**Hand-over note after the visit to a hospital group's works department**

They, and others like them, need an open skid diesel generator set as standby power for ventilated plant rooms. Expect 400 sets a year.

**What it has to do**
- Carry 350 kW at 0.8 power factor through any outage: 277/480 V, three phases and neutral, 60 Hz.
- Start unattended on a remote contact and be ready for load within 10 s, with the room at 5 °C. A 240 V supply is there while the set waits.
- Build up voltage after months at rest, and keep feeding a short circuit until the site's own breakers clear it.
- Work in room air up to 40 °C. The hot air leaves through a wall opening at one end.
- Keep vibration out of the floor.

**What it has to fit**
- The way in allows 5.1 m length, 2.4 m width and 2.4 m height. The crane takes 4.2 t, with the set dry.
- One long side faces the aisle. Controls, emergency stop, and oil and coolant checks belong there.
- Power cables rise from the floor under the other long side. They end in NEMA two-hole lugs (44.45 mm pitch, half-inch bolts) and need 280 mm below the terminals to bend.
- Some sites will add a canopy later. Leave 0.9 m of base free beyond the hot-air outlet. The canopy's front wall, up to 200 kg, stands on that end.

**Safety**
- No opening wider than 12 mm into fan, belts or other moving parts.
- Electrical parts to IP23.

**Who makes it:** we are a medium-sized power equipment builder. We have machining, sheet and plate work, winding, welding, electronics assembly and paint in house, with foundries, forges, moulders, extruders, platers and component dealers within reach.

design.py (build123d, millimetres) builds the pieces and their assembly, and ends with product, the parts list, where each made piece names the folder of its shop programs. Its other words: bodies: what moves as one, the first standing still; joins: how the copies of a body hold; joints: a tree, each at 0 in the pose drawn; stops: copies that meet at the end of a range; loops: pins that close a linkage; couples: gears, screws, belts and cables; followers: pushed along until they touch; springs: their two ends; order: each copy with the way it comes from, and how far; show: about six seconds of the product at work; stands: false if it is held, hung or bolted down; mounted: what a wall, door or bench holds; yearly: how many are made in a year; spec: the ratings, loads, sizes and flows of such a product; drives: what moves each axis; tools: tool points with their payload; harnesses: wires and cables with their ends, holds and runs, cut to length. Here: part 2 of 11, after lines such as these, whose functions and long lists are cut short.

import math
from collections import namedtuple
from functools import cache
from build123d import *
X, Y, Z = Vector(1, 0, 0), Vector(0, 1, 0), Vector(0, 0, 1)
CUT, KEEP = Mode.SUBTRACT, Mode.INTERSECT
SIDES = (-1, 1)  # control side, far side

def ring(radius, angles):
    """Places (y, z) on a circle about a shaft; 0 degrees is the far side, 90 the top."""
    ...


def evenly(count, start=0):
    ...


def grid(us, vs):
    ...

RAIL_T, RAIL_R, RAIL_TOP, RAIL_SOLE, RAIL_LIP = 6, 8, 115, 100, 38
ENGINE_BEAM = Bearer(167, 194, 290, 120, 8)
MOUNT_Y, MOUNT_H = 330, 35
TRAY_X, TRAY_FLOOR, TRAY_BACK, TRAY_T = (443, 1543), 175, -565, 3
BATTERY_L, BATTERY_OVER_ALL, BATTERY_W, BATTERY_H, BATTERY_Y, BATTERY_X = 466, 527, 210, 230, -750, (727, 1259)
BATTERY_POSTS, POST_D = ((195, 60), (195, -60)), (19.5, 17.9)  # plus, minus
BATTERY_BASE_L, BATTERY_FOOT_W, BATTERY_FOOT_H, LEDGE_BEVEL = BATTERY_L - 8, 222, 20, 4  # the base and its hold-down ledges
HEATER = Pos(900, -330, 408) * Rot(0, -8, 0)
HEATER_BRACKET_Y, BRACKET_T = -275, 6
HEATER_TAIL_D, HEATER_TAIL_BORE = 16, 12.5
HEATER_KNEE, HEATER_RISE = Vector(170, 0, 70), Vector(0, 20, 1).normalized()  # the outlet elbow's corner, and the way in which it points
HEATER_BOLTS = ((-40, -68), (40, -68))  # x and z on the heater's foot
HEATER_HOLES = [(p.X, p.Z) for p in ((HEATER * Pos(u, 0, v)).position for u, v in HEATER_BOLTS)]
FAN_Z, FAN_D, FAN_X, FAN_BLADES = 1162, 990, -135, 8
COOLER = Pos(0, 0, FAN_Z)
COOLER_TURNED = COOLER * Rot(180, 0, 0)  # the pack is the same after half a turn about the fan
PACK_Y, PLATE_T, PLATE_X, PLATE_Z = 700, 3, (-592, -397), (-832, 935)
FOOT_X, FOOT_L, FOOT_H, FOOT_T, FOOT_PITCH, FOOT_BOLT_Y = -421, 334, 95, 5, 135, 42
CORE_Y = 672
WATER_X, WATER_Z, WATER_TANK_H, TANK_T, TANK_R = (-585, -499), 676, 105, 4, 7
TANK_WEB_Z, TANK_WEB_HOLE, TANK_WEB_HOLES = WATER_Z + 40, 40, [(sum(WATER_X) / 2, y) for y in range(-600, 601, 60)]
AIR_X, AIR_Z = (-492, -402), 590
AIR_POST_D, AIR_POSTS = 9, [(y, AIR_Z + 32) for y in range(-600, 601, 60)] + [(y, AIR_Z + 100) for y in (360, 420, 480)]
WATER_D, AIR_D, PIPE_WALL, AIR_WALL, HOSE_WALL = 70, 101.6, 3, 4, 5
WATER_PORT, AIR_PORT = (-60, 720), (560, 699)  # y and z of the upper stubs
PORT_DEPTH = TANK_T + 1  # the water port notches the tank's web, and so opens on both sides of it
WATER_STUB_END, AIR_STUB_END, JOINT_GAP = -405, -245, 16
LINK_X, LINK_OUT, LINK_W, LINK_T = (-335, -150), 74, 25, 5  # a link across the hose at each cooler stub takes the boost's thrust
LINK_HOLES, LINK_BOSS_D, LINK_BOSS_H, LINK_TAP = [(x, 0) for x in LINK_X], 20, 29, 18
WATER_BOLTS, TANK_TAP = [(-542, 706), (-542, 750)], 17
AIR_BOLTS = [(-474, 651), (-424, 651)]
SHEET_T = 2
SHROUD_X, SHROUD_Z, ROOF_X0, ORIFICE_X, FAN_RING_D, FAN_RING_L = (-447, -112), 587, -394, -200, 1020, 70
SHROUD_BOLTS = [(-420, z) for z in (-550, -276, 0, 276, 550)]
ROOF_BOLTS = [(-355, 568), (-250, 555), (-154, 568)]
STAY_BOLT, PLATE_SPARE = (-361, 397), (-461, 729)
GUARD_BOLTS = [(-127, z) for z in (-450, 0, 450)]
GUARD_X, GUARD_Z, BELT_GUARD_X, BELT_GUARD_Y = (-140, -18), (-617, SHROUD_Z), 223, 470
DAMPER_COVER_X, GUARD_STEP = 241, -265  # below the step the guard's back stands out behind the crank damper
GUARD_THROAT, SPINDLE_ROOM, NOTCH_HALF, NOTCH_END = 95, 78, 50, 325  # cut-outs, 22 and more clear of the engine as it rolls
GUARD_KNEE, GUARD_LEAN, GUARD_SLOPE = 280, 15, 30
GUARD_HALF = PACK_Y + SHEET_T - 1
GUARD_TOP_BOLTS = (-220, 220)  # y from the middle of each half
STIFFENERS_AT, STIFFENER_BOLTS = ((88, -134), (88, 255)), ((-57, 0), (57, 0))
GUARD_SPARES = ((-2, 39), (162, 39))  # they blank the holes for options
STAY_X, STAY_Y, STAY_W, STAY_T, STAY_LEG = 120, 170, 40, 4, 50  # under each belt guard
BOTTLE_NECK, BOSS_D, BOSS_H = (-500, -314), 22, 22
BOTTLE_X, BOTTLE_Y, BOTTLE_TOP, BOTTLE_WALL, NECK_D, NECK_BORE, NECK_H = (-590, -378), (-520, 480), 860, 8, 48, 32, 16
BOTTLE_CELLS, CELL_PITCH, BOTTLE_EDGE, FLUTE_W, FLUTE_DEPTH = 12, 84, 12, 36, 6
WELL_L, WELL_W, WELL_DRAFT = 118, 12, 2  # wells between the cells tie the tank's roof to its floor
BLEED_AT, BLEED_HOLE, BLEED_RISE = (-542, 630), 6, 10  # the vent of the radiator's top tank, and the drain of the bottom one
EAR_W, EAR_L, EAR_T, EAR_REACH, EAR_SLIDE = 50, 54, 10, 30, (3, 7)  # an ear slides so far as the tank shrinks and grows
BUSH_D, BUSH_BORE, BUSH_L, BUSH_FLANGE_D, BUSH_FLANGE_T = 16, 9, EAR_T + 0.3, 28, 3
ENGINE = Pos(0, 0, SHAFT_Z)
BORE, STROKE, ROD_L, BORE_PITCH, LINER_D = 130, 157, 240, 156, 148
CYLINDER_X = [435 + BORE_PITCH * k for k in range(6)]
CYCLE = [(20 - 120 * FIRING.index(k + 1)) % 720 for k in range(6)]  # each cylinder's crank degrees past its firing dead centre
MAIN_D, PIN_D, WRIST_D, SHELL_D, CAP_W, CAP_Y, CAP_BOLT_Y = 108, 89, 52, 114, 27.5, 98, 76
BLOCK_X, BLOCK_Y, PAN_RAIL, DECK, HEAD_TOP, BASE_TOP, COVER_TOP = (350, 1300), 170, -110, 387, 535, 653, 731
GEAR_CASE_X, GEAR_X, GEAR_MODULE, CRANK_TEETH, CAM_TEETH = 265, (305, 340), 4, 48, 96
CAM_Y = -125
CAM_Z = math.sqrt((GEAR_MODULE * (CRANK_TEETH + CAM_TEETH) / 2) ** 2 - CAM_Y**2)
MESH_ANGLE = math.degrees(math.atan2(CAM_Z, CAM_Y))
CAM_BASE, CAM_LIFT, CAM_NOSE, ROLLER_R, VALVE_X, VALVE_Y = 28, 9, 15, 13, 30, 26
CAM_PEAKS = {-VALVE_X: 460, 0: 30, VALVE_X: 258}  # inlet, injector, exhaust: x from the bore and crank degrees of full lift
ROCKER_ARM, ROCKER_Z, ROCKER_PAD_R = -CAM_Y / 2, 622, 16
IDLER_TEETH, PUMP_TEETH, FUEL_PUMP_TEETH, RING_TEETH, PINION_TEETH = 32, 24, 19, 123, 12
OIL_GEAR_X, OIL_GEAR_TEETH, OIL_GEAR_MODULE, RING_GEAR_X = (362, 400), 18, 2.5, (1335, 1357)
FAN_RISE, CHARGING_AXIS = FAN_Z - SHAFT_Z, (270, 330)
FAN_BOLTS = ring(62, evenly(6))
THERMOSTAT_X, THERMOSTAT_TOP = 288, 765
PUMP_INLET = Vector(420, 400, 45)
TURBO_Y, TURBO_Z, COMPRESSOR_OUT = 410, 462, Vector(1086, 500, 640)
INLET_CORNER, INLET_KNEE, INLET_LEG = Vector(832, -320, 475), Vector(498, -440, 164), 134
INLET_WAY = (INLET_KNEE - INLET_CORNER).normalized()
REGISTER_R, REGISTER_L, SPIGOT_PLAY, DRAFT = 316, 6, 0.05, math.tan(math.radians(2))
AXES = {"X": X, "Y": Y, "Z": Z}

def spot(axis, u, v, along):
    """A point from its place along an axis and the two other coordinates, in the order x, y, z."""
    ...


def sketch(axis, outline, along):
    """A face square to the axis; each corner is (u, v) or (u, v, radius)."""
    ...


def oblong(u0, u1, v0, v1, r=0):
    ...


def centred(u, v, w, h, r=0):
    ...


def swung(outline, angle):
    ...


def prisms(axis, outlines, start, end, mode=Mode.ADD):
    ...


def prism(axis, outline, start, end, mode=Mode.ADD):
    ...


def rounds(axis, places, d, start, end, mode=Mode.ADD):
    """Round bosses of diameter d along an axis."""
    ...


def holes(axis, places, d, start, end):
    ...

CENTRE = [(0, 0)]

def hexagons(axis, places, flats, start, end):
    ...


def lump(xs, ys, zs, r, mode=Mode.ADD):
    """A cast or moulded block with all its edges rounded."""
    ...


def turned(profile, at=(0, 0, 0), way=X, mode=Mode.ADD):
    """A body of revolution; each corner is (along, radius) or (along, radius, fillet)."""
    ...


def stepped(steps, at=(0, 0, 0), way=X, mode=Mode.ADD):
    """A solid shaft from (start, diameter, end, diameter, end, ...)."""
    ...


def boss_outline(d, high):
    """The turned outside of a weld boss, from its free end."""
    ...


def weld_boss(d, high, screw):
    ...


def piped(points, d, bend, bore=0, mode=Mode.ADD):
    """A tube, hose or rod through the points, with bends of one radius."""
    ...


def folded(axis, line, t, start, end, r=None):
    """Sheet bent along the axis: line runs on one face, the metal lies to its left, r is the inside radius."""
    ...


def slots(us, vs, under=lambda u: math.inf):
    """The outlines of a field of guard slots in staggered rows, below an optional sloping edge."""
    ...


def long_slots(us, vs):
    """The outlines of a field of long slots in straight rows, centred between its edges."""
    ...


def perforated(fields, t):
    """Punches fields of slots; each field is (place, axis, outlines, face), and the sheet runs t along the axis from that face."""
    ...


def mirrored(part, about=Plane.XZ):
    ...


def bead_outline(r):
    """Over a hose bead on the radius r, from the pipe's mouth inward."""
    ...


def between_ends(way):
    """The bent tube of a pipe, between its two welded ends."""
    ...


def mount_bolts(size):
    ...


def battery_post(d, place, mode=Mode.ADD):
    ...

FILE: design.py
def make_battery():
    """On its base; 527 x 222 x 247 over all, within the 527 x 222 x 250 that BCI group 4D allows. Tapered posts, 19.5 plus and 17.9 minus."""
    half, wide, top = BATTERY_L / 2, BATTERY_W / 2, BATTERY_H
    with BuildPart() as battery:
        prism("Z", centred(0, 0, BATTERY_BASE_L, BATTERY_W - 8, 6), 0, top - 28)
        lump((-half, half), (-wide, wide), (top - 30, top), 4)
        ledge = [(BATTERY_FOOT_W / 2, 0), (BATTERY_FOOT_W / 2, BATTERY_FOOT_H - LEDGE_BEVEL), (BATTERY_FOOT_W / 2 - LEDGE_BEVEL, BATTERY_FOOT_H)]
        prism("X", ledge + [(-y, z) for y, z in ledge[::-1]], 20 - half, half - 20)  # hold-down ledges
        rounds("Z", grid((-140, 0, 140), (-35, 35)), 30, top, top + 7)  # vent caps
        for (x, y), d in zip(BATTERY_POSTS, POST_D):
            battery_post(d, (x, y, top))
        for s in SIDES:  # carrying handles
            prisms("X", [centred(y, top - 55, 16, 40, 4) for y in (-55, 55)], s * (half - 5), s * BATTERY_OVER_ALL / 2)
            rounds("Y", [(s * (BATTERY_OVER_ALL / 2 - 8), top - 50)], 14, -55, 55)
    return battery.part


def make_heater_bracket():
    """Reaches from the battery tray to the coolant heater, on a gusset of its own"""
    x, floor = HEATER.position.X, TRAY_FLOOR - TRAY_T
    with BuildPart() as bracket:
        folded("X", [(TRAY_BACK, 240), (TRAY_BACK, floor), (HEATER_BRACKET_Y + BRACKET_T, floor), (HEATER_BRACKET_Y + BRACKET_T, 375)], BRACKET_T, x - 55, x + 75, RAIL_R)
        holes("Y", HEATER_HOLES, 8, HEATER_BRACKET_Y, HEATER_BRACKET_Y + BRACKET_T)
    return bracket.part


def make_coolant_heater():
    foot, elbow = HEATER_BRACKET_Y - HEATER.position.Y, [HEATER_KNEE - Z * 44, HEATER_KNEE, HEATER_KNEE + HEATER_RISE * 52]
    with BuildPart() as heater:
        turned([(-185, 0), (-185, 36, 8), (-150, 36), (-150, 45, 6), (150, 45, 6), (150, 38), (190, 38, 10), (190, 0)])
        for x in (-90, 20, 110):
            turned(oblong(x - 6, x + 6, 40, 47))
        prism("Y", oblong(-60, 60, -84, 20, 6), foot - 4, foot)
        prism("Y", oblong(-60, 60, -18, 18), 35, foot - 4)
        piped(elbow, HEATER_TAIL_D, 20)  # hose tails
        rounds("Z", [(-168, 0)], HEATER_TAIL_D, -62, -30)
        holes("Y", HEATER_BOLTS, 9, foot - 4, foot)
        stepped((-180, 62, -144, 84, 144, 66, 180), mode=CUT)
        piped(elbow, HEATER_TAIL_BORE, 20, mode=CUT)
        holes("Z", [(-168, 0)], HEATER_TAIL_BORE, -62, 0)
        piped([(182, 0, -15), (-130, 0, -15), (-130, 0, 15), (182, 0, 15)], 9, 14)  # element
    return heater.part


def make_drain_fitting():
    """A plugged bulkhead fitting, M20 x 1.5, with a hose tail toward -z."""
    with BuildPart() as fitting:
        stepped((-36, 12, -12, 20, 0), way=Z)
        hexagons("Z", CENTRE, 24, 0, 8)
        hexagons("Z", CENTRE, 14, 8, 14)
        holes("Z", CENTRE, 8, -36, 4)
    return fitting.part


def make_rubber_mount(size):
    """A domed steel cap on its rubber, over a flange with two ears."""
    r, tip = size.d / 2, size.pitch / 2 + 32
    with BuildPart() as mount:
        prism("Z", [(0, -tip, 18), (r + 12, 0, r - 8), (0, tip, 18), (-r - 12, 0, r - 8)], 0, 5)
        turned([(0, 0), (0, r - 9), (18, r - 13), (18, r), (MOUNT_H, r, 14), (MOUNT_H, 0)], way=Z)
        holes("Z", mount_bolts(size), 11, 0, 5)
        holes("Z", CENTRE, 16, 5, MOUNT_H)
    return mount.part


# ---------------------------------------------------------------- cooling pack
def both_ends(places):
    return [(x, s * z) for s in SIDES for x, z in places]


def make_near_side_plate():
    (x0, x1), (z0, z1) = PLATE_X, PLATE_Z
    with BuildPart() as plate:
        folded("Z", [(x0, 40 - PACK_Y), (x0, -PACK_Y), (x1, -PACK_Y)], PLATE_T, z0, z1)
        prism("Y", [(x0, z0), (x1, z0), (x1, 770, 20), (-505, z1, 20), (x0, z1)], -PACK_Y, 0, KEEP)
        holes("Y", both_ends(WATER_BOLTS + AIR_BOLTS) + SHROUD_BOLTS, 10, -PACK_Y, PLATE_T - PACK_Y)
        holes("Y", [(-518, 913)], 17, -PACK_Y, PLATE_T - PACK_Y)  # for a lifting shackle
        holes("Y", [PLATE_SPARE], 7, -PACK_Y, PLATE_T - PACK_Y)
    return plate.part


def make_far_side_plate():
    return mirrored(make_near_side_plate())


def make_radiator_foot():
    with BuildPart() as foot:
        folded("X", [(0, FOOT_H), (0, 0), (70, 0)], FOOT_T, -FOOT_L / 2, FOOT_L / 2)
        holes("Z", [(s * FOOT_PITCH, FOOT_BOLT_Y) for s in SIDES], 13, 0, FOOT_T)
    return foot.part


def core(xs, half, pitch, tube):
    count = int(2 * (CORE_Y - 10) // pitch)
    rows = [(k - (count - 1) / 2) * pitch for k in range(count)]
    middle, deep = sum(xs) / 2, xs[1] - xs[0] - 14
    prisms("Y", [centred(middle, s * (half - 1.5), deep + 14, 3) for s in SIDES], -CORE_Y, CORE_Y)
    prisms("Y", [centred(middle, s * half / 3, deep + 2, 2) for s in SIDES], -CORE_Y, CORE_Y)
    prisms("Z", [centred(middle, y, deep, tube) for y in rows], -half, half)
    prisms("Z", [centred(middle, y, deep - 2, tube - 2) for y in rows], -half, half, CUT)


def make_radiator_core():
    """Its waterways are 2 wide, and hold 18 L."""
    with BuildPart() as matrix:
        core(WATER_X, WATER_Z, 14, 4)
    return matrix.part


def make_charge_cooler_core():
    with BuildPart() as matrix:
        core(AIR_X, AIR_Z, 30, 12)
    return matrix.part


def make_radiator_tank():
    """Extruded; a pierced web ties its walls, so that the pressure does not bend the seams on the header."""
    (x0, x1), top, port = WATER_X, WATER_Z + WATER_TANK_H, WATER_D / 2 - PIPE_WALL
    with BuildPart() as tank:
        prism("Y", [(x1, WATER_Z), (x1, top, TANK_R), (x0, top, TANK_R), (x0, WATER_Z)], -CORE_Y, CORE_Y)
        rooms = [oblong(x0 + TANK_T, x1 - TANK_T, *zs, TANK_R - TANK_T) for zs in ((WATER_Z - TANK_R, TANK_WEB_Z), (TANK_WEB_Z + TANK_T, top - TANK_T))]
        prisms("Y", rooms, -CORE_Y, CORE_Y, CUT)
        holes("Z", TANK_WEB_HOLES, TANK_WEB_HOLE, TANK_WEB_Z, TANK_WEB_Z + TANK_T)
        turned([(0, 0), (0, port), (PORT_DEPTH, port), (PORT_DEPTH + 0.6 * port, 0)], (x1, *WATER_PORT), -X, CUT)
        holes("Z", [BLEED_AT], BLEED_HOLE, top - TANK_T, top)
    return tank.part


def make_radiator_tank_end():
    (x0, x1), top, thick = WATER_X, WATER_Z + WATER_TANK_H, PACK_Y - PLATE_T - CORE_Y
    half = (x1 - x0) / 2
    with BuildPart() as end:
        prism("Y", [(-half, WATER_Z - 3), (half, WATER_Z - 3), (half, top, TANK_R), (-half, top, TANK_R)], -thick, 0)
        holes("Y", [(0, z) for x, z in WATER_BOLTS], 8, -thick, TANK_TAP - thick)
    return end.part


STUB_L = WATER_STUB_END - WATER_X[1]


def hose_seat(d, mouth):
    """The turned outside of a stub, from its mouth over the bead."""
    return [(mouth, d / 2 - 0.5), (mouth - 0.5, d / 2), *((mouth - s, r) for s, r in bead_outline(d / 2))]


def make_hose_stub(d, wall, length):
    with BuildPart() as stub:
        turned([*hose_seat(d, length), (0, d / 2), (0, d / 2 - wall), (length, d / 2 - wall)])
    return stub.part


def make_tank_boss():
    with BuildPart() as boss:
        weld_boss(BOSS_D, BOSS_H, 8)
    return boss.part


AIR_TANK_END, AIR_TANK_WALL, AIR_TANK_MID, AIR_SEAT_X = PACK_Y - PLATE_T, 6, sum(AIR_X) / 2, AIR_STUB_END - 57
TANK_DRAFT, TANK_STOCK = 1.5, 5.5
LINK_SPOT, LINK_SPOT_D = Vector(LINK_X[0], AIR_PORT[0] + LINK_OUT - BOSS_H, AIR_PORT[1]), 30  # a spot face for the tie link's boss


def air_tank_block(end, foot, inset, mode=Mode.ADD):
    """The tank's outside, or inset by the wall its room; drafted both ways from the parting."""
    low, high, half = AIR_Z + 80 - inset, AIR_Z + 173 - inset, AIR_X[1] - AIR_TANK_MID - inset
    outline = sketch("X", [(-end, foot, 9), (end, foot, 9), (end, high, 40), (470 + inset / 6, high, 60 - inset), (120 + inset / 6, low, 200 + inset), (-end, low, 9)], AIR_TANK_MID)
    halves = [Solid.extrude_taper(face, face.normal_at() * half, TANK_DRAFT) for face in (outline, -outline)]
    add([h.fillet(4, h.faces().sort_by_distance((AIR_TANK_MID, 0, 0)).filter_by(Axis.X)[-1].edges()) for h in halves], mode=mode)


def air_room(foot):
    """The tank's room, round the cast posts that tie its flat walls against the boost; each post blends into them over 6"""
    half, r = AIR_X[1] - AIR_TANK_MID - AIR_TANK_WALL, AIR_POST_D / 2
    neck, corner, toe = (half - 6, r + (half - 6) * DRAFT), (half, r + half * DRAFT), (half, r + 6)
    with BuildPart() as post:
        with BuildSketch():
            with BuildLine():
                Bezier(neck, corner, toe)
                Polyline(toe, (half + 1, r + 6), (half + 1, 0), (0, 0), (0, r), neck)
            make_face()
        revolve(axis=Axis.X)
        mirror(about=Plane.YZ)
    with BuildPart() as room:
        air_tank_block(CORE_Y - 4, foot, AIR_TANK_WALL)
        add([Pos(AIR_TANK_MID, *place) * post.part for place in AIR_POSTS], mode=CUT)
    return room.part


def air_stub(stock):
    """The stub's outside from its root to the hose seat."""
    r = AIR_D / 2 + stock
    root = r + (AIR_STUB_END - AIR_X[1]) * math.tan(math.radians(1))
    return [(AIR_X[1] - 1, root + 4), (AIR_X[1], root + 4), (AIR_X[1], root, 3), (AIR_STUB_END, r)]


def air_seat():
    """What is turned off the stub."""
    return [(AIR_STUB_END, AIR_D), *hose_seat(AIR_D, AIR_STUB_END), (AIR_SEAT_X, AIR_D / 2), (AIR_SEAT_X, AIR_D)]


def air_bore():
    r = AIR_D / 2 - AIR_TANK_WALL
    return [(AIR_TANK_MID, r + (AIR_STUB_END - AIR_TANK_MID) * math.tan(math.radians(1))), (AIR_STUB_END, r)]


def make_charge_cooler_tank():
    """Cast; deep at its stub and shallow toward the other end. Ends, foot and hose seat are machined."""
    room = air_room(AIR_Z - 40)
    with BuildPart() as tank:
        air_tank_block(AIR_TANK_END + TANK_STOCK, AIR_Z - TANK_STOCK, 0)
        turned([(AIR_X[1] - 1, 0), *air_stub(2), (AIR_STUB_END, 0)], (0, *AIR_PORT))
        prism("X", oblong(-AIR_TANK_END, AIR_TANK_END, AIR_Z, PLATE_Z[1]), AIR_X[0], AIR_STUB_END, KEEP)
        turned(air_seat(), (0, *AIR_PORT), mode=CUT)
        stepped((0, LINK_SPOT_D, BOSS_H), LINK_SPOT, Y, CUT)
        add(room, mode=CUT)
        turned([(AIR_TANK_MID, 0), *air_bore(), (AIR_STUB_END, 0)], (0, *AIR_PORT), mode=CUT)
        for s in SIDES:
            holes("Y", AIR_BOLTS, 8, s * AIR_TANK_END, s * (AIR_TANK_END - TANK_TAP))
    return tank.part


BOTTLE_Z = WATER_Z + WATER_TANK_H
SHUNT_PORT, VENT_PORT = (20, 805), (-490, 820)
BLEED_KNEE, BLEED_PORT = Vector(*BLEED_AT, BOTTLE_Z + BOSS_H + BLEED_RISE), Vector(-490, BOTTLE_Y[1], 840)
SENDER_PORT, SENDER_HOLE, SENDER_L, SENDER_BOSS_H = (-398, 812), 16, 20, 12
Tail = namedtuple("Tail", "port d bore length")
TANK_TAILS = {"Shunt tail": Tail(SHUNT_PORT, 16, 10, 26), "Vent tail": Tail(VENT_PORT, 8, 4, 18)}


def bottle(inset):
    """The tank's outside, or inset by the wall its room: a row of cells, open to each other at both ends."""
    (x0, x1), (y0, y1), middle = BOTTLE_X, BOTTLE_Y, (BOTTLE_Z + BOTTLE_TOP) / 2
    half, wide = BOTTLE_TOP - middle - inset, WELL_W + 2 * inset
    joints = [(y0 + y1) / 2 + CELL_PITCH * (k - BOTTLE_CELLS / 2) for k in range(1, BOTTLE_CELLS)]
    flutes = [(depth, y + v) for y in joints for depth, v in ((0, -FLUTE_W / 2), (FLUTE_DEPTH, 0), (0, FLUTE_W / 2))]
    side = [(0, y0), *flutes, (0, y1)]
    outline = sketch("Z", [(x1 - u, y, 16) for u, y in side] + [(x0 + u, y, 16) for u, y in side[::-1]], middle).outer_wire()
    wells = [sketch("Z", centred((x0 + x1) / 2, y, WELL_L + 2 * inset, wide, wide / 2 - 0.5), middle) for y in joints]
    with BuildPart() as body:
        extrude(Face(outline.offset_2d(-inset) if inset else outline), half, both=True)
        add([Solid.extrude_taper(face, face.normal_at() * (half + 1), -WELL_DRAFT) for well in wells for face in (well, -well)], mode=CUT)
        levels = body.edges().group_by(Axis.Z)
        fillet(levels[0] + levels[-1], BOTTLE_EDGE - inset)
    return body.part


def make_expansion_tank():
    """Rotomoulded, 9.3 L for a circuit of 64 L; neck, hose tails, sender boss and ears are welded on. The cap's 1 bar stresses the cells' walls to under 3 MPa."""
    outside, room = bottle(0), bottle(BOTTLE_WALL)
    with BuildPart() as tank:
        add(outside)
        add(room, mode=CUT)
        stepped((0, TANK_TAILS["Vent tail"].bore, BOTTLE_WALL), BLEED_PORT, -Y, CUT)
        holes("Z", [BOTTLE_NECK], NECK_BORE, BOTTLE_TOP - BOTTLE_WALL, BOTTLE_TOP)
        holes("X", [SENDER_PORT], SENDER_HOLE, BOTTLE_X[1] - BOTTLE_WALL, BOTTLE_X[1])
        for tail in TANK_TAILS.values():
            holes("X", [tail.port], tail.bore, BOTTLE_X[1] - BOTTLE_WALL, BOTTLE_X[1])
    return tank.part


def make_tank_ear():
    """About its bolt; +y points to the tank, to whose end it is welded. Its slot lets the tank outgrow the radiator."""
    half, slot, (shrink, grow) = EAR_W / 2, BUSH_D / 2 + 0.25, EAR_SLIDE
    with BuildPart() as ear:
        prism("Z", [(-half, EAR_REACH - EAR_L, 12), (half, EAR_REACH - EAR_L, 12), (half, EAR_REACH), (-half, EAR_REACH)], 0, EAR_T)
        prism("Z", oblong(-slot, slot, -slot - shrink, slot + grow, slot), 0, EAR_T, CUT)
    return ear.part


BUSH_OUTSIDE = [(BUSH_L, BUSH_D / 2 - 0.3), (BUSH_L - 0.3, BUSH_D / 2), (0, BUSH_D / 2), (0, BUSH_FLANGE_D / 2), (-BUSH_FLANGE_T, BUSH_FLANGE_D / 2)]


def make_ear_bush():
    """Takes the bolt's preload, metal to metal; the ear slides under its flange"""
    with BuildPart() as bush:
        turned([*BUSH_OUTSIDE, (-BUSH_FLANGE_T, BUSH_BORE / 2), (BUSH_L, BUSH_BORE / 2)], way=Z)
    return bush.part


def make_tank_tail(tail):
    with BuildPart() as fitting:
        stepped((0, tail.d + 8, 2, tail.d, tail.length))
        holes("X", CENTRE, tail.bore, 0, tail.length)
    return fitting.part


def make_sender_boss():
    with BuildPart() as boss:
        turned(oblong(0, SENDER_BOSS_H, SENDER_HOLE / 2, 16))
    return boss.part


def make_level_sender():
    """A capacitive probe, M16 x 1.5 with a sealing washer"""
    with BuildPart() as sender:
        stepped((-42, 10, -SENDER_BOSS_H, SENDER_HOLE, 0, 18, SENDER_L))
        hexagons("X", CENTRE, 22, 0, 8)
    return sender.part


def make_vent_elbow():
    """It screws into the radiator's top tank; its tail points to -y"""
    knee = Vector(0, 0, BLEED_RISE)
    with BuildPart() as elbow:
        rounds("Z", CENTRE, 8, -12, 0)
        prism("Z", centred(0, 0, 14, 14, 2), 0, BLEED_RISE + 7)
        stepped((0, 8, 28), knee, -Y)
        piped([(0, 0, -12), knee, knee - Y * 28], 4, 3, mode=CUT)
    return elbow.part


def make_radiator_plug():
    with BuildPart() as plug:
        stepped((-12, 8, 0, 16, 3), way=Z)
        hexagons("Z", CENTRE, 13, 3, 9)
    return plug.part


def make_filler_neck():
    with BuildPart() as neck:
        stepped((0, NECK_D - 4, 2, NECK_D, NECK_H), way=Z)
        holes("Z", CENTRE, NECK_BORE, 0, NECK_H)
    return neck.part


def make_pressure_cap():
    with BuildPart() as cap:
        turned([(0, 0), (0, 24), (-12, 24), (-12, 30), (8, 30, 4), (8, 0)], way=Z)
        prism("Z", centred(0, 0, 76, 16, 6), 1, 6)
    return cap.part


def make_shroud_side():
    with BuildPart() as panel:
        prism("Y", oblong(*SHROUD_X, -SHROUD_Z, SHROUD_Z, 3), -SHEET_T, 0)
        holes("Y", SHROUD_BOLTS + both_ends(ROOF_BOLTS) + GUARD_BOLTS + [STAY_BOLT], 10, -SHEET_T, 0)
    return panel.part


def make_shroud_roof():
    lip = SHROUD_Z - 50
    with BuildPart() as panel:
        folded("X", [(PACK_Y, lip), (PACK_Y, SHROUD_Z), (-PACK_Y, SHROUD_Z), (-PACK_Y, lip)], SHEET_T, ROOF_X0, SHROUD_X[1])
        holes("Y", ROOF_BOLTS, 10, -PACK_Y, PACK_Y)
        holes("Z", [(GUARD_BOLTS[0][0], s * (1 + GUARD_HALF / 2) + y) for s in SIDES for y in GUARD_TOP_BOLTS], 10, SHROUD_Z - SHEET_T, SHROUD_Z)
    return panel.part


def make_orifice_plate():
    y, z, notch = PACK_Y, SHROUD_Z - SHEET_T, SHROUD_Z - 51
    side = [(y - 5, -z), (y - 5, -notch), (y - 0.5, -notch), (y - 0.5, notch), (y - 5, notch), (y - 5, z)]
    with BuildPart() as plate:
        prism("X", side + swung(side, 180), -SHEET_T, 0)
        holes("X", CENTRE, FAN_RING_D, -SHEET_T, 0)
    return plate.part


def make_fan_ring():
    with BuildPart() as band:
        turned(oblong(0, FAN_RING_L, FAN_RING_D / 2, FAN_RING_D / 2 + SHEET_T))
    return band.part


def lean_y(z):
    """The inner face of the belt guard's near side, which leans in above its knee."""
    return (z - GUARD_KNEE) * math.tan(math.radians(GUARD_LEAN)) - BELT_GUARD_Y


def roof_z(x):
    """The underside of the belt guard's sloping roof."""
    return GUARD_Z[1] - (x - GUARD_X[1]) * math.tan(math.radians(GUARD_SLOPE))


@cache
def make_near_fan_guard():
    (x0, x1), y = GUARD_X, -PACK_Y - 2 * SHEET_T
    z0, z1 = GUARD_Z[0] - SHEET_T, GUARD_Z[1] + SHEET_T
    with BuildPart() as guard:
        folded("Z", [(x0, y), (x1, y), (x1, lean_y(z1))], SHEET_T, z0, z1)
        prism("X", [(-BELT_GUARD_Y, z0), (0, z0), (0, z1), (lean_y(z1), z1), (-BELT_GUARD_Y, GUARD_KNEE)], x0, x1, CUT)
        holes("Y", GUARD_BOLTS, 10, y, y + SHEET_T)
        perforated([(Pos(), "Y", slots((-92, -30), (-590, 550)), y), (Pos(), "X", long_slots((-690, -482), (-600, 570)), x1 - SHEET_T)], SHEET_T)
    return guard.part


def make_far_fan_guard():
    return mirrored(make_near_fan_guard())


ACROSS = Rot(0, 0, -90)  # for slots along y: u is -y, and v is x


def make_fan_guard_top():
    with BuildPart() as plate:
        prism("Z", oblong(GUARD_X[0], GUARD_X[1] - SHEET_T, -GUARD_HALF / 2, GUARD_HALF / 2, 3), 0, SHEET_T)
        holes("Z", [(GUARD_BOLTS[0][0], y) for y in GUARD_TOP_BOLTS], 10, 0, SHEET_T)
        perforated([(ACROSS, "Z", long_slots((10 - GUARD_HALF / 2, GUARD_HALF / 2 - 10), (SHROUD_X[1], GUARD_X[1] - 10)), 0)], SHEET_T)
    return plate.part


def make_fan_guard_bottom():
    x0, x1 = GUARD_X[0], GUARD_X[1] - SHEET_T
    with BuildPart() as plate:
        folded("Y", [(x0, 28), (x0, -SHEET_T), (x1, -SHEET_T)], SHEET_T, -GUARD_HALF / 2, GUARD_HALF / 2)
        prism("Z", oblong(x0 - 10, x1, -GUARD_HALF / 2, GUARD_HALF / 2, 3), -SHEET_T, 28, KEEP)
        perforated([(ACROSS, "Z", long_slots((10 - GUARD_HALF / 2, GUARD_HALF / 2 - 10), (x0 + 14, x1 - 10)), -SHEET_T)], SHEET_T)
    return plate.part

@cache
def make_near_belt_guard():
    x0, x1, (z0, z1), y = GUARD_X[1], BELT_GUARD_X, GUARD_Z, -BELT_GUARD_Y
    knee, lean = Pos(0, y, GUARD_KNEE) * Rot(-GUARD_LEAN, 0, 0), math.radians(GUARD_LEAN)
    edge = lambda x: (roof_z(x) - GUARD_KNEE - SHEET_T * math.sin(lean)) / math.cos(lean)
    upper = slots((x0 + 12, x1 - 20), (10, 300), lambda x: roof_z(x) - GUARD_KNEE - 14)
    lower = [((x0 + 12, x1 - 8), (-590, -500)), ((x0 + 25, x1 - 20), (-470, -170)), ((x0 + 30, 152), (-115, 225)), ((172, x1 - 14), (30, 268))]
    with BuildPart() as guard:
        folded("X", [(y, z0), (y, GUARD_KNEE), (lean_y(z1 + 5), z1 + 5)], SHEET_T, x0, x1)
        prism("Y", [(x1, z0), (DAMPER_COVER_X, z0), (DAMPER_COVER_X, GUARD_STEP - SHEET_T, 3), (x1, GUARD_STEP - SHEET_T)], y - SHEET_T, y)
        extrude(knee * sketch("Y", [(x0, edge(x0)), (x1, edge(x1)), (x1, edge(x0) + 20), (x0, edge(x0) + 20)], 0), 2 * SHEET_T, both=True, mode=CUT)
        holes("Y", [(x + u, z + v) for x, z in STIFFENERS_AT for u, v in STIFFENER_BOLTS], 9, y - SHEET_T, y)
        holes("Y", GUARD_SPARES, 6.6, y - SHEET_T, y)
        perforated([(knee, "Y", upper, -SHEET_T)] + [(Pos(), "Y", slots(*field), y - SHEET_T) for field in lower], SHEET_T)
    return guard.part


def make_far_belt_guard():
    return mirrored(make_near_belt_guard())


def make_guard_stiffener():
    """Behind each pair of screws in the belt guard's side"""
    with BuildPart() as bar:
        prism("Y", centred(0, 0, 200, 30, 4), 0, 8)
        holes("Y", STIFFENER_BOLTS, 8, 0, 8)
    return bar.part


def make_belt_guard_roof():
    """Flat; x runs down the slope."""
    run = (BELT_GUARD_X - GUARD_X[1]) / math.cos(math.radians(GUARD_SLOPE))
    with BuildPart() as plate:
        prism("Z", [(0, -1), (0, lean_y(GUARD_Z[1]) - 4), (run, lean_y(roof_z(BELT_GUARD_X)) - 4), (run, -1)], 0, SHEET_T)
        perforated([(ACROSS, "Z", long_slots((14, 380), (14, run - 14)), 0)], SHEET_T)
    return plate.part


def make_belt_guard_floor():
    """Its slots keep 80 from the crank pulley"""
    x0 = GUARD_X[1]
    with BuildPart() as plate:
        prism("Z", oblong(x0, DAMPER_COVER_X + SHEET_T, -BELT_GUARD_Y - SHEET_T, -1), 0, SHEET_T)
        holes("Z", [(STAY_X, -STAY_Y)], 10, 0, SHEET_T)
        perforated([(ACROSS, "Z", long_slots(*field), 0) for field in (((200, 460), (x0 + 10, DAMPER_COVER_X - 10)), ((40, 196), (x0 + 10, 32)))], SHEET_T)
    return plate.part


STAY_H = FAN_Z + GUARD_Z[0] - SHEET_T - ENGINE_BEAM.top


def make_guard_stay():
    """Carries a belt guard's free end on the engine beam; about its lower bolt"""
    half = STAY_LEG / 2
    with BuildPart() as stay:
        folded("X", [(-half, 0), (half, 0), (half, STAY_H), (-half, STAY_H)], STAY_T, -STAY_W / 2, STAY_W / 2)
        holes("Z", CENTRE, 10, 0, STAY_H)
    return stay.part


def make_belt_guard_back():
    """Flat, drawn as seen from the engine; cut out round tensioner, fan bracket and charging alternator. Its slots keep 80 from belts and pulleys"""
    y, top, (low, high) = -BELT_GUARD_Y - SHEET_T, roof_z(BELT_GUARD_X), (CHARGING_AXIS[1] - FAN_RISE + s * NOTCH_HALF for s in SIDES)
    inner = [(-GUARD_THROAT, GUARD_STEP), (-GUARD_THROAT, low, 10), (-NOTCH_END, low, 40), (-NOTCH_END, high, 40), (-SPINDLE_ROOM, high, 10), (-SPINDLE_ROOM, SPINDLE_ROOM, 60), (-1, SPINDLE_ROOM)]
    fields = (((-458, -196), (5, 190)), ((-424, -10), (195, top - 10)))
    with BuildPart() as plate:
        prism("Z", [(y, GUARD_STEP), *inner, (-1, top), (lean_y(top) - SHEET_T, top), (y, GUARD_KNEE)], 0, SHEET_T)
        perforated([(Pos(), "Z", long_slots(*field), 0) for field in fields], SHEET_T)
    return plate.part


def make_near_damper_cover():
    """The foot of the belt guard's back, midway between the crank damper and the gear case"""
    x, y = DAMPER_COVER_X + SHEET_T, -BELT_GUARD_Y - SHEET_T
    with BuildPart() as cover:
        folded("Y", [(x, GUARD_Z[0]), (x, GUARD_STEP), (BELT_GUARD_X, GUARD_STEP)], SHEET_T, y, -SPINDLE_ROOM)
        perforated([(Pos(), "X", long_slots((y + 14, -240), (GUARD_Z[0] + 14, GUARD_STEP - 14)), DAMPER_COVER_X)], SHEET_T)
    return cover.part


def make_far_damper_cover():
    return mirrored(make_near_damper_cover())


def make_cooling_fan():
    """Pitched polymer blades on a steel centre; turning anticlockwise as seen from the flywheel, it pushes the air toward -x."""
    with BuildPart() as fan:
        turned([(-6, 25), (-6, 140), (-40, 140), (-40, 160), (40, 160), (40, 140), (0, 140), (0, 25)])
        sections = [sketch("Z", swung(centred(0, 0, 7, chord), pitch), r).outer_wire() for r, chord, pitch in ((145, 110, 38), (FAN_D / 2 - 8, 190, 24))]
        blade = Solid.make_loft(sections, ruled=True)
        add([blade.rotate(Axis.X, a) for a in evenly(FAN_BLADES)])
        holes("X", FAN_BOLTS, 11, -6, 0)
    return fan.part


def at(frame, *point):
    """A point of a module in the product's frame."""
    return (frame * Pos(*point)).position


# Each pipe runs from the cooling pack to the engine, in the product's frame.
TOP_WATER = [at(COOLER, WATER_STUB_END + JOINT_GAP, *WATER_PORT), at(COOLER, -250, *WATER_PORT), Vector(150, WATER_PORT[0], 1824),
             Vector(THERMOSTAT_X, WATER_PORT[0], 1672), at(ENGINE, THERMOSTAT_X, WATER_PORT[0], THERMOSTAT_TOP + JOINT_GAP)]
BOTTOM_WATER = [at(COOLER_TURNED, x, y, WATER_PORT[1]) for x, y in ((WATER_STUB_END + JOINT_GAP, WATER_PORT[0]), (-210, WATER_PORT[0]), (20, -630), (PUMP_INLET.X, -630))]
BOTTOM_WATER += [at(ENGINE, PUMP_INLET.X, 630, PUMP_INLET.Z), at(ENGINE, PUMP_INLET + Y * JOINT_GAP)]
HOT_AIR = [at(COOLER, AIR_STUB_END + JOINT_GAP, *AIR_PORT), at(COOLER, 335, *AIR_PORT), Vector(620, COMPRESSOR_OUT.Y, 1572),
           Vector(COMPRESSOR_OUT.X, COMPRESSOR_OUT.Y, 1572), at(ENGINE, COMPRESSOR_OUT + Z * JOINT_GAP)]
COLD_AIR = [at(COOLER_TURNED, AIR_STUB_END + JOINT_GAP, *AIR_PORT), at(COOLER_TURNED, 190, *AIR_PORT), at(ENGINE, INLET_KNEE),
            at(ENGINE, INLET_CORNER + INLET_WAY * (INLET_LEG + JOINT_GAP))]
WATER_BEND, AIR_BEND = 105, 150
SENSOR_BOSS = at(ENGINE, INLET_CORNER + INLET_WAY * 232), (INLET_WAY * INLET_WAY.Y - Y).normalized()  # on the pipe's axis, and the way out
DRAIN_NIPPLE = at(COOLER_TURNED, -300, *WATER_PORT)
HOT_LINK, COLD_LINK = (at(frame, LINK_X[1], *AIR_PORT) for frame in (COOLER, COOLER_TURNED))
HEATER_NIPPLE = Vector(280, BOTTOM_WATER[2].Y, BOTTOM_WATER[2].Z)  # on the pipe's axis
PIPE_STAY_W, PIPE_STAY_T, PIPE_STAY_BOLTS = 45, 6, [(y, HEATER_NIPPLE.Z) for y in (335, 378)]


def make_top_water_pipe():
    with BuildPart() as pipe:
        piped(between_ends(TOP_WATER), WATER_D, WATER_BEND, WATER_D - 2 * PIPE_WALL)
    return pipe.part


def make_bottom_water_pipe():
    with BuildPart() as pipe:
        piped(between_ends(BOTTOM_WATER), WATER_D, WATER_BEND, WATER_D - 2 * PIPE_WALL)
        holes("Y", [(DRAIN_NIPPLE.X, DRAIN_NIPPLE.Z)], NIPPLE_D, DRAIN_NIPPLE.Y - WATER_D, DRAIN_NIPPLE.Y)
        stepped((0, HEATER_TAIL_D, WATER_D), HEATER_NIPPLE, -Z, CUT)
    return pipe.part


def make_pipe_stay():
    """Carries the bottom water pipe on the engine's front support"""
    _, y, z = HEATER_NIPPLE
    with BuildPart() as stay:
        prism("X", oblong(PIPE_STAY_BOLTS[0][0] - 20, y, z - PIPE_STAY_W / 2, z + PIPE_STAY_W / 2, 6), 0, PIPE_STAY_T)
        holes("X", [(y, z)], WATER_D, 0, PIPE_STAY_T)
        holes("X", PIPE_STAY_BOLTS, 13, 0, PIPE_STAY_T)
    return stay.part


def make_hot_air_pipe():
    with BuildPart() as pipe:
        piped(between_ends(HOT_AIR), AIR_D, AIR_BEND, AIR_D - 2 * AIR_WALL)
        stepped((0, LINK_BOSS_D, AIR_D), HOT_LINK, Y, CUT)
    return pipe.part


def make_cold_air_pipe():
    with BuildPart() as pipe:
        piped(between_ends(COLD_AIR), AIR_D, AIR_BEND, AIR_D - 2 * AIR_WALL)
        stepped((0, SENSOR_D, AIR_D), *SENSOR_BOSS, CUT)
        stepped((0, LINK_BOSS_D, AIR_D), COLD_LINK, -Y, CUT)
    return pipe.part


def make_link_boss():
    with BuildPart() as boss:
        turned([*boss_outline(LINK_BOSS_D, LINK_BOSS_H), (0, 0), (LINK_BOSS_H, 0)], way=Z)
        holes("Z", CENTRE, 8, LINK_BOSS_H - LINK_TAP, LINK_BOSS_H)
    return boss.part


def make_tie_link():
    half = LINK_W / 2
    with BuildPart() as link:
        prism("Z", oblong(LINK_X[0] - 15, LINK_X[1] + 15, -half, half, 10), 0, LINK_T)
        holes("Z", LINK_HOLES, 10, 0, LINK_T)
    return link.part


SENSOR_D, SENSOR_H, SENSOR_SUNK, SENSOR_POCKET = 20, 18, 6, (10, 12)


def make_sensor_boss():
    """A blind pocket for an air temperature sensor."""
    with BuildPart() as boss:
        turned([*boss_outline(SENSOR_D, SENSOR_H), (0, 0), (SENSOR_H, 0)], way=Z)
        holes("Z", CENTRE, SENSOR_POCKET[0], SENSOR_H - SENSOR_POCKET[1], SENSOR_H)
    return boss.part


# ---------------------------------------------------------------- engine: one bought unit, x as in the product
PUSHRODS = [(x + offset, CAM_Y) for x in CYLINDER_X for offset in CAM_PEAKS]
LOBE_ANGLES = [(peak - angle) / 2 for angle in CYCLE for peak in CAM_PEAKS.values()]
VALVES = [(x + a * VALVE_X, b * VALVE_Y) for x in CYLINDER_X for a in SIDES for b in SIDES]
BULKHEAD_X = [CYLINDER_X[0] + BORE_PITCH * (k - 0.5) for k in range(7)]
PUSHROD_WELLS = [centred(x, CAM_Y, 92, 28, 10) for x in CYLINDER_X]
MAIN_X = [BLOCK_X[0] + CAP_W / 2, *BULKHEAD_X[1:-1], BLOCK_X[1] - CAP_W / 2]
HEAD_BOLTS, HEAD_BOLT_L = grid((375, *BULKHEAD_X[1:-1], 1274), (-120, 100)), 200
BRIDGE_TOP, BRIDGE_T = ROCKER_Z - ROCKER_PAD_R, 10
SPRING_D, SPRING_WIRE, VALVE_SPRING, INJECTOR_SPRING = 30, 4, (520, 584), (548, 598)  # z of seat and retainer with the cam at rest
NOSE_KEY, CAM_KEY, FLYWHEEL_BOLTS = oblong(-12.5, 12.5, 30, 51), oblong(-9, 9, 20, 34), ring(54, evenly(12))
ECM_PLUG, ENGINE_PLUG = Vector(1134, -280, 232), Vector(1280, -212, 250)
SENDER_PLUG = Vector(325, WATER_PORT[0] + 67, 630)
LOOM_PLUG = Vector(1185, -234, 102)
BREATHER, FILLER, SHUNT_TAIL = Vector(506, -194, 690), Vector(322, -372, 300), (364, -330)
BREATHER_D, GASKET_T = 35, 3
GALLERY, FUEL_GALLERY_Z = (130, 172), 490
HEAD_FUEL_IN, OIL_SENSOR, BOOST_SENSOR = (1170, 520), (888, 262), (920, 575)  # x and z on the near side
SPILL_PORT, DIPSTICK_PORT, ECM_FEET = Vector(404, -202, 484), (400, -10), grid((940, 1206), (138, 256))
WATER_OUTLET = centred(WATER_PORT[0], 517, 68, 24, 6)
HEATER_RETURN = (1262, 280)  # x and z on the far side, halfway up the jacket and furthest from the thermostat
SUMP_DRAIN = Vector(340, -120, -375)  # the corner of the drain elbow
HEATER_WAY = at(HEATER, HEATER_RISE) - HEATER.position
HOSE_HANGER = Location(Plane(at(HEATER, HEATER_KNEE + HEATER_RISE * 440), x_dir=HEATER_WAY, z_dir=X.cross(HEATER_WAY)))  # on the heater's outlet hose, under the sump
HANGER_BOLT, HANGER_FOOT, HANGER_T, HANGER_TAP = [(0, 24)], 14, 2, 14
HANGER_SEAT = Plane(ENGINE.inverse() * HOSE_HANGER * Pos(*HANGER_BOLT[0], HANGER_FOOT))
COOLER_AXIS, COOLER_PORT, OIL_FILTER_AXIS, TURBO_DRAIN, PICKUP = (250, 170), centred(981, 206, 60, 36, 12), (1190, 262), (1030, 60), (540, -200)
Wheel = namedtuple("Wheel", "at teeth first")  # y and z of its axis, and the angle of its first tooth


def in_mesh(driver, teeth, heading, module=GEAR_MODULE):
    """The wheel that meshes with the driver in that direction."""
    (y, z), past = ring(module * (driver.teeth + teeth) / 2, [heading])[0], (heading - driver.first) * driver.teeth
    return Wheel((driver.at[0] + y, driver.at[1] + z), teeth, heading + 180 + (180 + past) / teeth)


# The crank gear drives the camshaft with the fuel transfer pump, and through an idler the water and oil pumps
CRANK_WHEEL = Wheel((0, 0), CRANK_TEETH, MESH_ANGLE)
CAM_WHEEL, IDLER_WHEEL = in_mesh(CRANK_WHEEL, CAM_TEETH, MESH_ANGLE), in_mesh(CRANK_WHEEL, IDLER_TEETH, 0)
WATER_WHEEL, OIL_WHEEL, FUEL_WHEEL = in_mesh(IDLER_WHEEL, PUMP_TEETH, 25), in_mesh(IDLER_WHEEL, PUMP_TEETH, -45), in_mesh(CAM_WHEEL, FUEL_PUMP_TEETH, 240)
OIL_DRIVER = Wheel(OIL_WHEEL.at, OIL_GEAR_TEETH, 0)
OIL_FOLLOWER = in_mesh(OIL_DRIVER, OIL_GEAR_TEETH, 0, OIL_GEAR_MODULE)
RING_WHEEL = Wheel((0, 0), RING_TEETH, 0)
PINION_WHEEL = in_mesh(RING_WHEEL, PINION_TEETH, 197)
OIL_PORTS = [((OIL_DRIVER.at[0] + OIL_FOLLOWER.at[0]) / 2, OIL_DRIVER.at[1] - 22 * s) for s in SIDES]  # suction, delivery
PUMP_SHAFT_D, OIL_PUMP_END, OIL_INLET, BYPASS_PORT, SHUNT_OUTLET = 20, 410, (316, 146), (275, 545), (275, 150)


ROOT_DEPTH, ROOT_SUNK, BOSS_DRAFT, SWELL_DRAFT = 3, 0.3, 6, 55  # the cast features on the engine's sides


@cache
def cast_boss(d, high):
    """Round, with draft, a flared root and a chamfered face; a large one has a root fillet."""
    foot, blend, rim = d / 2 + high * math.tan(math.radians(BOSS_DRAFT)), min(0.4 * high, 5), min(0.25 * high, 2)
    root = [(-ROOT_SUNK, foot, 0.9 * blend)] if d >= 40 else [(blend, foot - 0.3)]
    with BuildPart() as boss:
        turned([(-ROOT_DEPTH, 0), (-ROOT_DEPTH, foot + blend), (-ROOT_SUNK, foot + blend), *root, (high - rim, d / 2), (high, d / 2 - rim), (high, 0)], way=Z)
    return boss.part


@cache
def cast_pad(w, h, high, draft):
    """Oblong, with draft, a root fillet and a rounded crest; a narrow one is a rib or a bolt column, with a flared root."""
    corner, lean = min(0.48 * min(w, h), 14 + draft / 2), math.radians(draft)
    slant = high / math.cos(lean) / math.tan(math.pi / 4 - lean / 2)
    crest, blend = min(0.55 * slant, 0.85 * (corner - high * math.tan(lean))), min(0.35 * slant, 10)
    with BuildPart() as pad:
        prism("Z", centred(0, 0, w + 2 * blend, h + 2 * blend, corner + blend), -ROOT_DEPTH, -ROOT_SUNK)
        add(Solid.extrude_taper(sketch("Z", centred(0, 0, w, h, corner), -ROOT_SUNK), Z * (high + ROOT_SUNK), draft))
        root = pad.faces().filter_by(Plane.XY).sort_by(Axis.Z)[1].inner_wires()[0].edges()
        if min(w, h) > 30:
            fillet(root, blend)
        else:
            chamfer(root, 0.7 * blend)
        fillet(pad.edges().group_by(Axis.Z)[-1], crest)
    return pad.part


def on_side(x, face, z):
    return Location(Plane((x, face, z), x_dir=X, z_dir=Y * math.copysign(1, face)))


def bosses(places, d, face, high):
    """Bosses (x, z) on the side that lies at y = face."""
    return [on_side(x, face, z) * cast_boss(d, high) for x, z in places]


def plugs(places, d, face, high, flats):
    """The same, each with a hexagon head on it."""
    with BuildPart() as plug:
        add(cast_boss(d, high))
        hexagons("Z", CENTRE, flats, high - 1, high + flats / 2)
    return [on_side(x, face, z) * plug.part for x, z in places]


def bores(places, d, face, deep):
    """What spare tapped holes and the seats of core plugs take out of a side."""
    return [on_side(x, face, z) * Pos(0, 0, -deep) * Solid.make_cylinder(d / 2, deep + 5) for x, z in places]


def pads(boxes, face, high, draft=BOSS_DRAFT):
    """Pads and ribs (x0, x1, z0, z1) on the side that lies at y = face."""
    return [on_side((x0 + x1) / 2, face, (z0 + z1) / 2) * cast_pad(x1 - x0, z1 - z0, high, draft) for x0, x1, z0, z1 in boxes]


def columns(places, d, start, end, domed=True):
    """Upright bolt bosses, flat at their start, and domed or chamfered at their end."""
    tip = [(end, d / 2 - 1, 0.36 * d)] if domed else [(end - math.copysign(4, end - start), d / 2 - 1), (end, d / 2 - 5)]
    with BuildPart() as column:
        turned([(start, 0), (start, d / 2), *tip, (end, 0)], way=Z)
    return [Pos(*p) * column.part for p in places]


def rounded_prism(axis, outline, start, end, r, ends=(0, -1), mode=Mode.ADD):
    """A prism with the edges of these end faces rounded."""
    body = Solid.extrude(sketch(axis, outline, start), AXES[axis] * (end - start))
    rims = body.edges().group_by(Axis((0, 0, 0), AXES[axis] * (end - start)))
    add(body.fillet(r, [edge for k in ends for edge in rims[k]]), mode=mode)


def flipped(half):
    return [(-u, *rest) for u, *rest in half[::-1]]


PAN_Y, PAN_BOLTS, TAPPET_Y, WAIST_Y = 190, grid(range(370, BLOCK_X[1], 130), (-181, 181)), -186, 112
SKIRT = [(PAN_Y, PAN_RAIL), (PAN_Y, -95, 6), (BLOCK_Y, -82, 16)]
NEAR_FLANK = [*SKIRT, (BLOCK_Y, 168, 26), (140, 182, 14), (140, 210, 14), (168, 230, 26), (168, 290, 10), (-TAPPET_Y, 304, 14), (-TAPPET_Y, 377, 12), (BLOCK_Y, DECK)]
TAPPET_TAPS, NEAR_CORE_PLUGS = [(1145, 352), (600, 352)], [(x, 262) for x in CYLINDER_X[:3]]
FAR_CORE_PLUGS = [(x, 305) for x in CYLINDER_X[:5]]
FAR_FLANK = [*SKIRT, (BLOCK_Y, 240, 14), (WAIST_Y, 262, 18), (WAIST_Y, 346, 16), (BLOCK_Y, 366, 8), (BLOCK_Y, DECK)]


def make_engine_block():
    """The crankcase swells round each crank between ribbed bulkheads; the camshaft's tunnel and the tappet gallery run along the near side."""
    (x0, x1), y, inner = BLOCK_X, BLOCK_Y, BULKHEAD_X[1:-1]
    with BuildPart() as block:
        prism("X", FAR_FLANK + flipped(NEAR_FLANK), x0, x1)
        rounds("Z", [(x, 50) for x in CYLINDER_X], 160, 245, 362)  # cylinder barrels
        for a, b in ((x0, x0 + 16), (x1 - 16, x1)):  # end flanges
            prism("X", oblong(2 - y, y - 1, 130, DECK - 2), a, b)
        for x in inner:  # webs across both waists
            rounded_prism("X", oblong(4 - y, y - 4, 140, 372, 12), x - 9, x + 9, 7)
        for seat in ((468, 608, 140, 190), (1262, 1298, 244, 294)):  # for the water separator and the engine's socket
            rounded_prism("Y", oblong(*seat, 10), -130, -y, 4, [-1])
        rounds("Y", [*ECM_FEET, OIL_SENSOR], 34, -130, -y)
        stepped((90, 36, y, HEATER_TAIL_D, y + 30), spot("Y", *HEATER_RETURN, 0), Y)
        prisms("Z", [centred(x, 0, 115, 2 * y - 24, 10) for x in CYLINDER_X], PAN_RAIL, 150, CUT)  # crank bays
        prisms("Z", [centred(x, 0, 42, 2 * CAP_Y) for x in BULKHEAD_X], PAN_RAIL, 0, CUT)  # seats of the main caps
        holes("Z", grid(MAIN_X, (-CAP_BOLT_Y, CAP_BOLT_Y)), 18, 0, 55)
        prism("Z", oblong(x0 + 6, x1 - 6, -86, 86, 60), 190, DECK - 25, CUT)  # water jacket
        holes("Z", [(x, 0) for x in CYLINDER_X], LINER_D, 150, DECK)
        holes("Z", [(x, 68) for x in inner], 24, DECK - 30, DECK)  # coolant to the head
        prism("Y", COOLER_PORT, 70, y, CUT)
        holes("Y", [HEATER_RETURN], HEATER_TAIL_BORE, 70, y + 30)
        holes("X", CENTRE, SHELL_D, x0, x1)
        holes("X", [(CAM_Y, CAM_Z)], 76.1, x0, x1)
        holes("X", [GALLERY], 20, x0 + 6, x1 - 6)
        for x in MAIN_X:
            oil_ways(x)
        holes("Y", [OIL_SENSOR], 12, -y, CAM_Y)
        holes("Z", PUSHRODS, 28, CAM_Z, DECK)
        holes("Z", HEAD_BOLTS, 16, HEAD_TOP - HEAD_BOLT_L - 5, DECK)
        add([feature for face in (-y, y) for feature in pads([(x - 56, x + 56, -64, 114) for x in CYLINDER_X], face, 10, SWELL_DRAFT)]
            + pads([(1208, 1288, 354, 372), (1236, 1288, 312, 328), (872, 1010, 352, 366), (515, 545, 316, 366), (404, 452, 320, 368)], TAPPET_Y, 7)
            + bosses(TAPPET_TAPS, 28, TAPPET_Y, 10) + bosses(NEAR_CORE_PLUGS, 44, -166, 9) + bosses(FAR_CORE_PLUGS, 46, 124, 12))
        add([feature for face in (-y, y) for feature in pads([(x - 9, x + 9, -88, 130) for x in inner], face, 12)] + bosses([DIPSTICK_PORT], 28, -y, 14)
            + columns(PAN_BOLTS, 26, PAN_RAIL, -72, domed=False))
        add([feature for face in (-y, y) for feature in plugs([(x, -52) for x in inner], 26, face, 16, 15)] + plugs([(x, 336) for x in inner[1:3]], 24, TAPPET_Y, 5, 15)
            + pads([(722, 908, 42, 78)], -y, 12))  # the fuel filter's seat
        add(bores(TAPPET_TAPS, 10, TAPPET_Y - 10, 10) + bores(NEAR_CORE_PLUGS, 32, -175, 4) + bores(FAR_CORE_PLUGS, 34, 136, 4)
            + bores([(OIL_FILTER_AXIS[0], GALLERY[1]), TURBO_DRAIN], 18, y, y - GALLERY[0]), mode=CUT)
        prisms("Y", [oblong(COOLER_X[0], x1, 116, 240), centred(*TURBO_DRAIN, 30, 30, 14)], y, y + 20, CUT)  # seats of the oil cooler and the turbocharger's drain
    return block.part


def oil_ways(x):
    """From the gallery to a main bearing, and on to the camshaft"""
    for y, z in (GALLERY, CAM_WHEEL.at):
        stepped((20, 7, math.hypot(y, z)), (x, 0, 0), Vector(0, y, z), CUT)


def make_main_cap():
    """With its two bolts"""
    bolts = [(0, s * CAP_BOLT_Y) for s in SIDES]
    with BuildPart() as cap:
        prism("X", oblong(-CAP_Y, CAP_Y, PAN_RAIL, 0), -CAP_W / 2, CAP_W / 2)
        holes("X", CENTRE, SHELL_D, -CAP_W / 2, CAP_W / 2)
        holes("Z", bolts, 25, PAN_RAIL, PAN_RAIL + 18)
        hexagons("Z", bolts, 18, PAN_RAIL + 3, PAN_RAIL + 18)
        rounds("Z", bolts, 18, 0, 50)
    return cap.part


def make_main_bearing():
    """A pair of shells"""
    with BuildPart() as shells:
        turned(oblong(-12, 12, MAIN_D / 2 + 0.05, SHELL_D / 2))
        oil_ways(0)
    return shells.part


def make_crank_seal(d):
    """A lip seal for a shaft of diameter d; its lip, toward +x, is drawn free, 3 smaller than the shaft"""
    r, lip = d / 2, d / 2 - 1.5
    with BuildPart() as seal:
        turned([(0, r + 2), (0, r + 12), (12, r + 12), (12, r + 10), (3, r + 10), (3, r + 4), (10, r + 4), (10, lip), (8, lip)])
    return seal.part


def make_pressure_sensor():
    """It screws into the near side; its socket looks down."""
    with BuildPart() as sensor:
        stepped((-6, 12, 0, 20, 48), way=-Y)
        hexagons("Y", CENTRE, 24, -14, 0)
        prism("Z", centred(0, -40, 22, 20, 3), -24, 8)
    return sensor.part


def make_cylinder_liner():
    with BuildPart() as liner:
        turned(oblong(150, DECK, BORE / 2, LINER_D / 2), way=Z)
    return liner.part


HEAD_PADS = ((482, 42, 522), (1105, 30, 522), (1185, 28, 494), (1260, 30, 522))  # x, width and top of the columns that carry spare tapped holes
HEAD_TAPS = [(482, 437), (1105, 507), (1105, 419), (1185, 419), (1260, 507), (1260, 419)]
HEAD_BOSSES, MANIFOLD_TAPS, MANIFOLD_BOLTS = [(652, 478), (572, 516), (596, 412)], [(729, 475), (960, 475)], grid((700, 752, 912, 958, 1012), (520, 426))
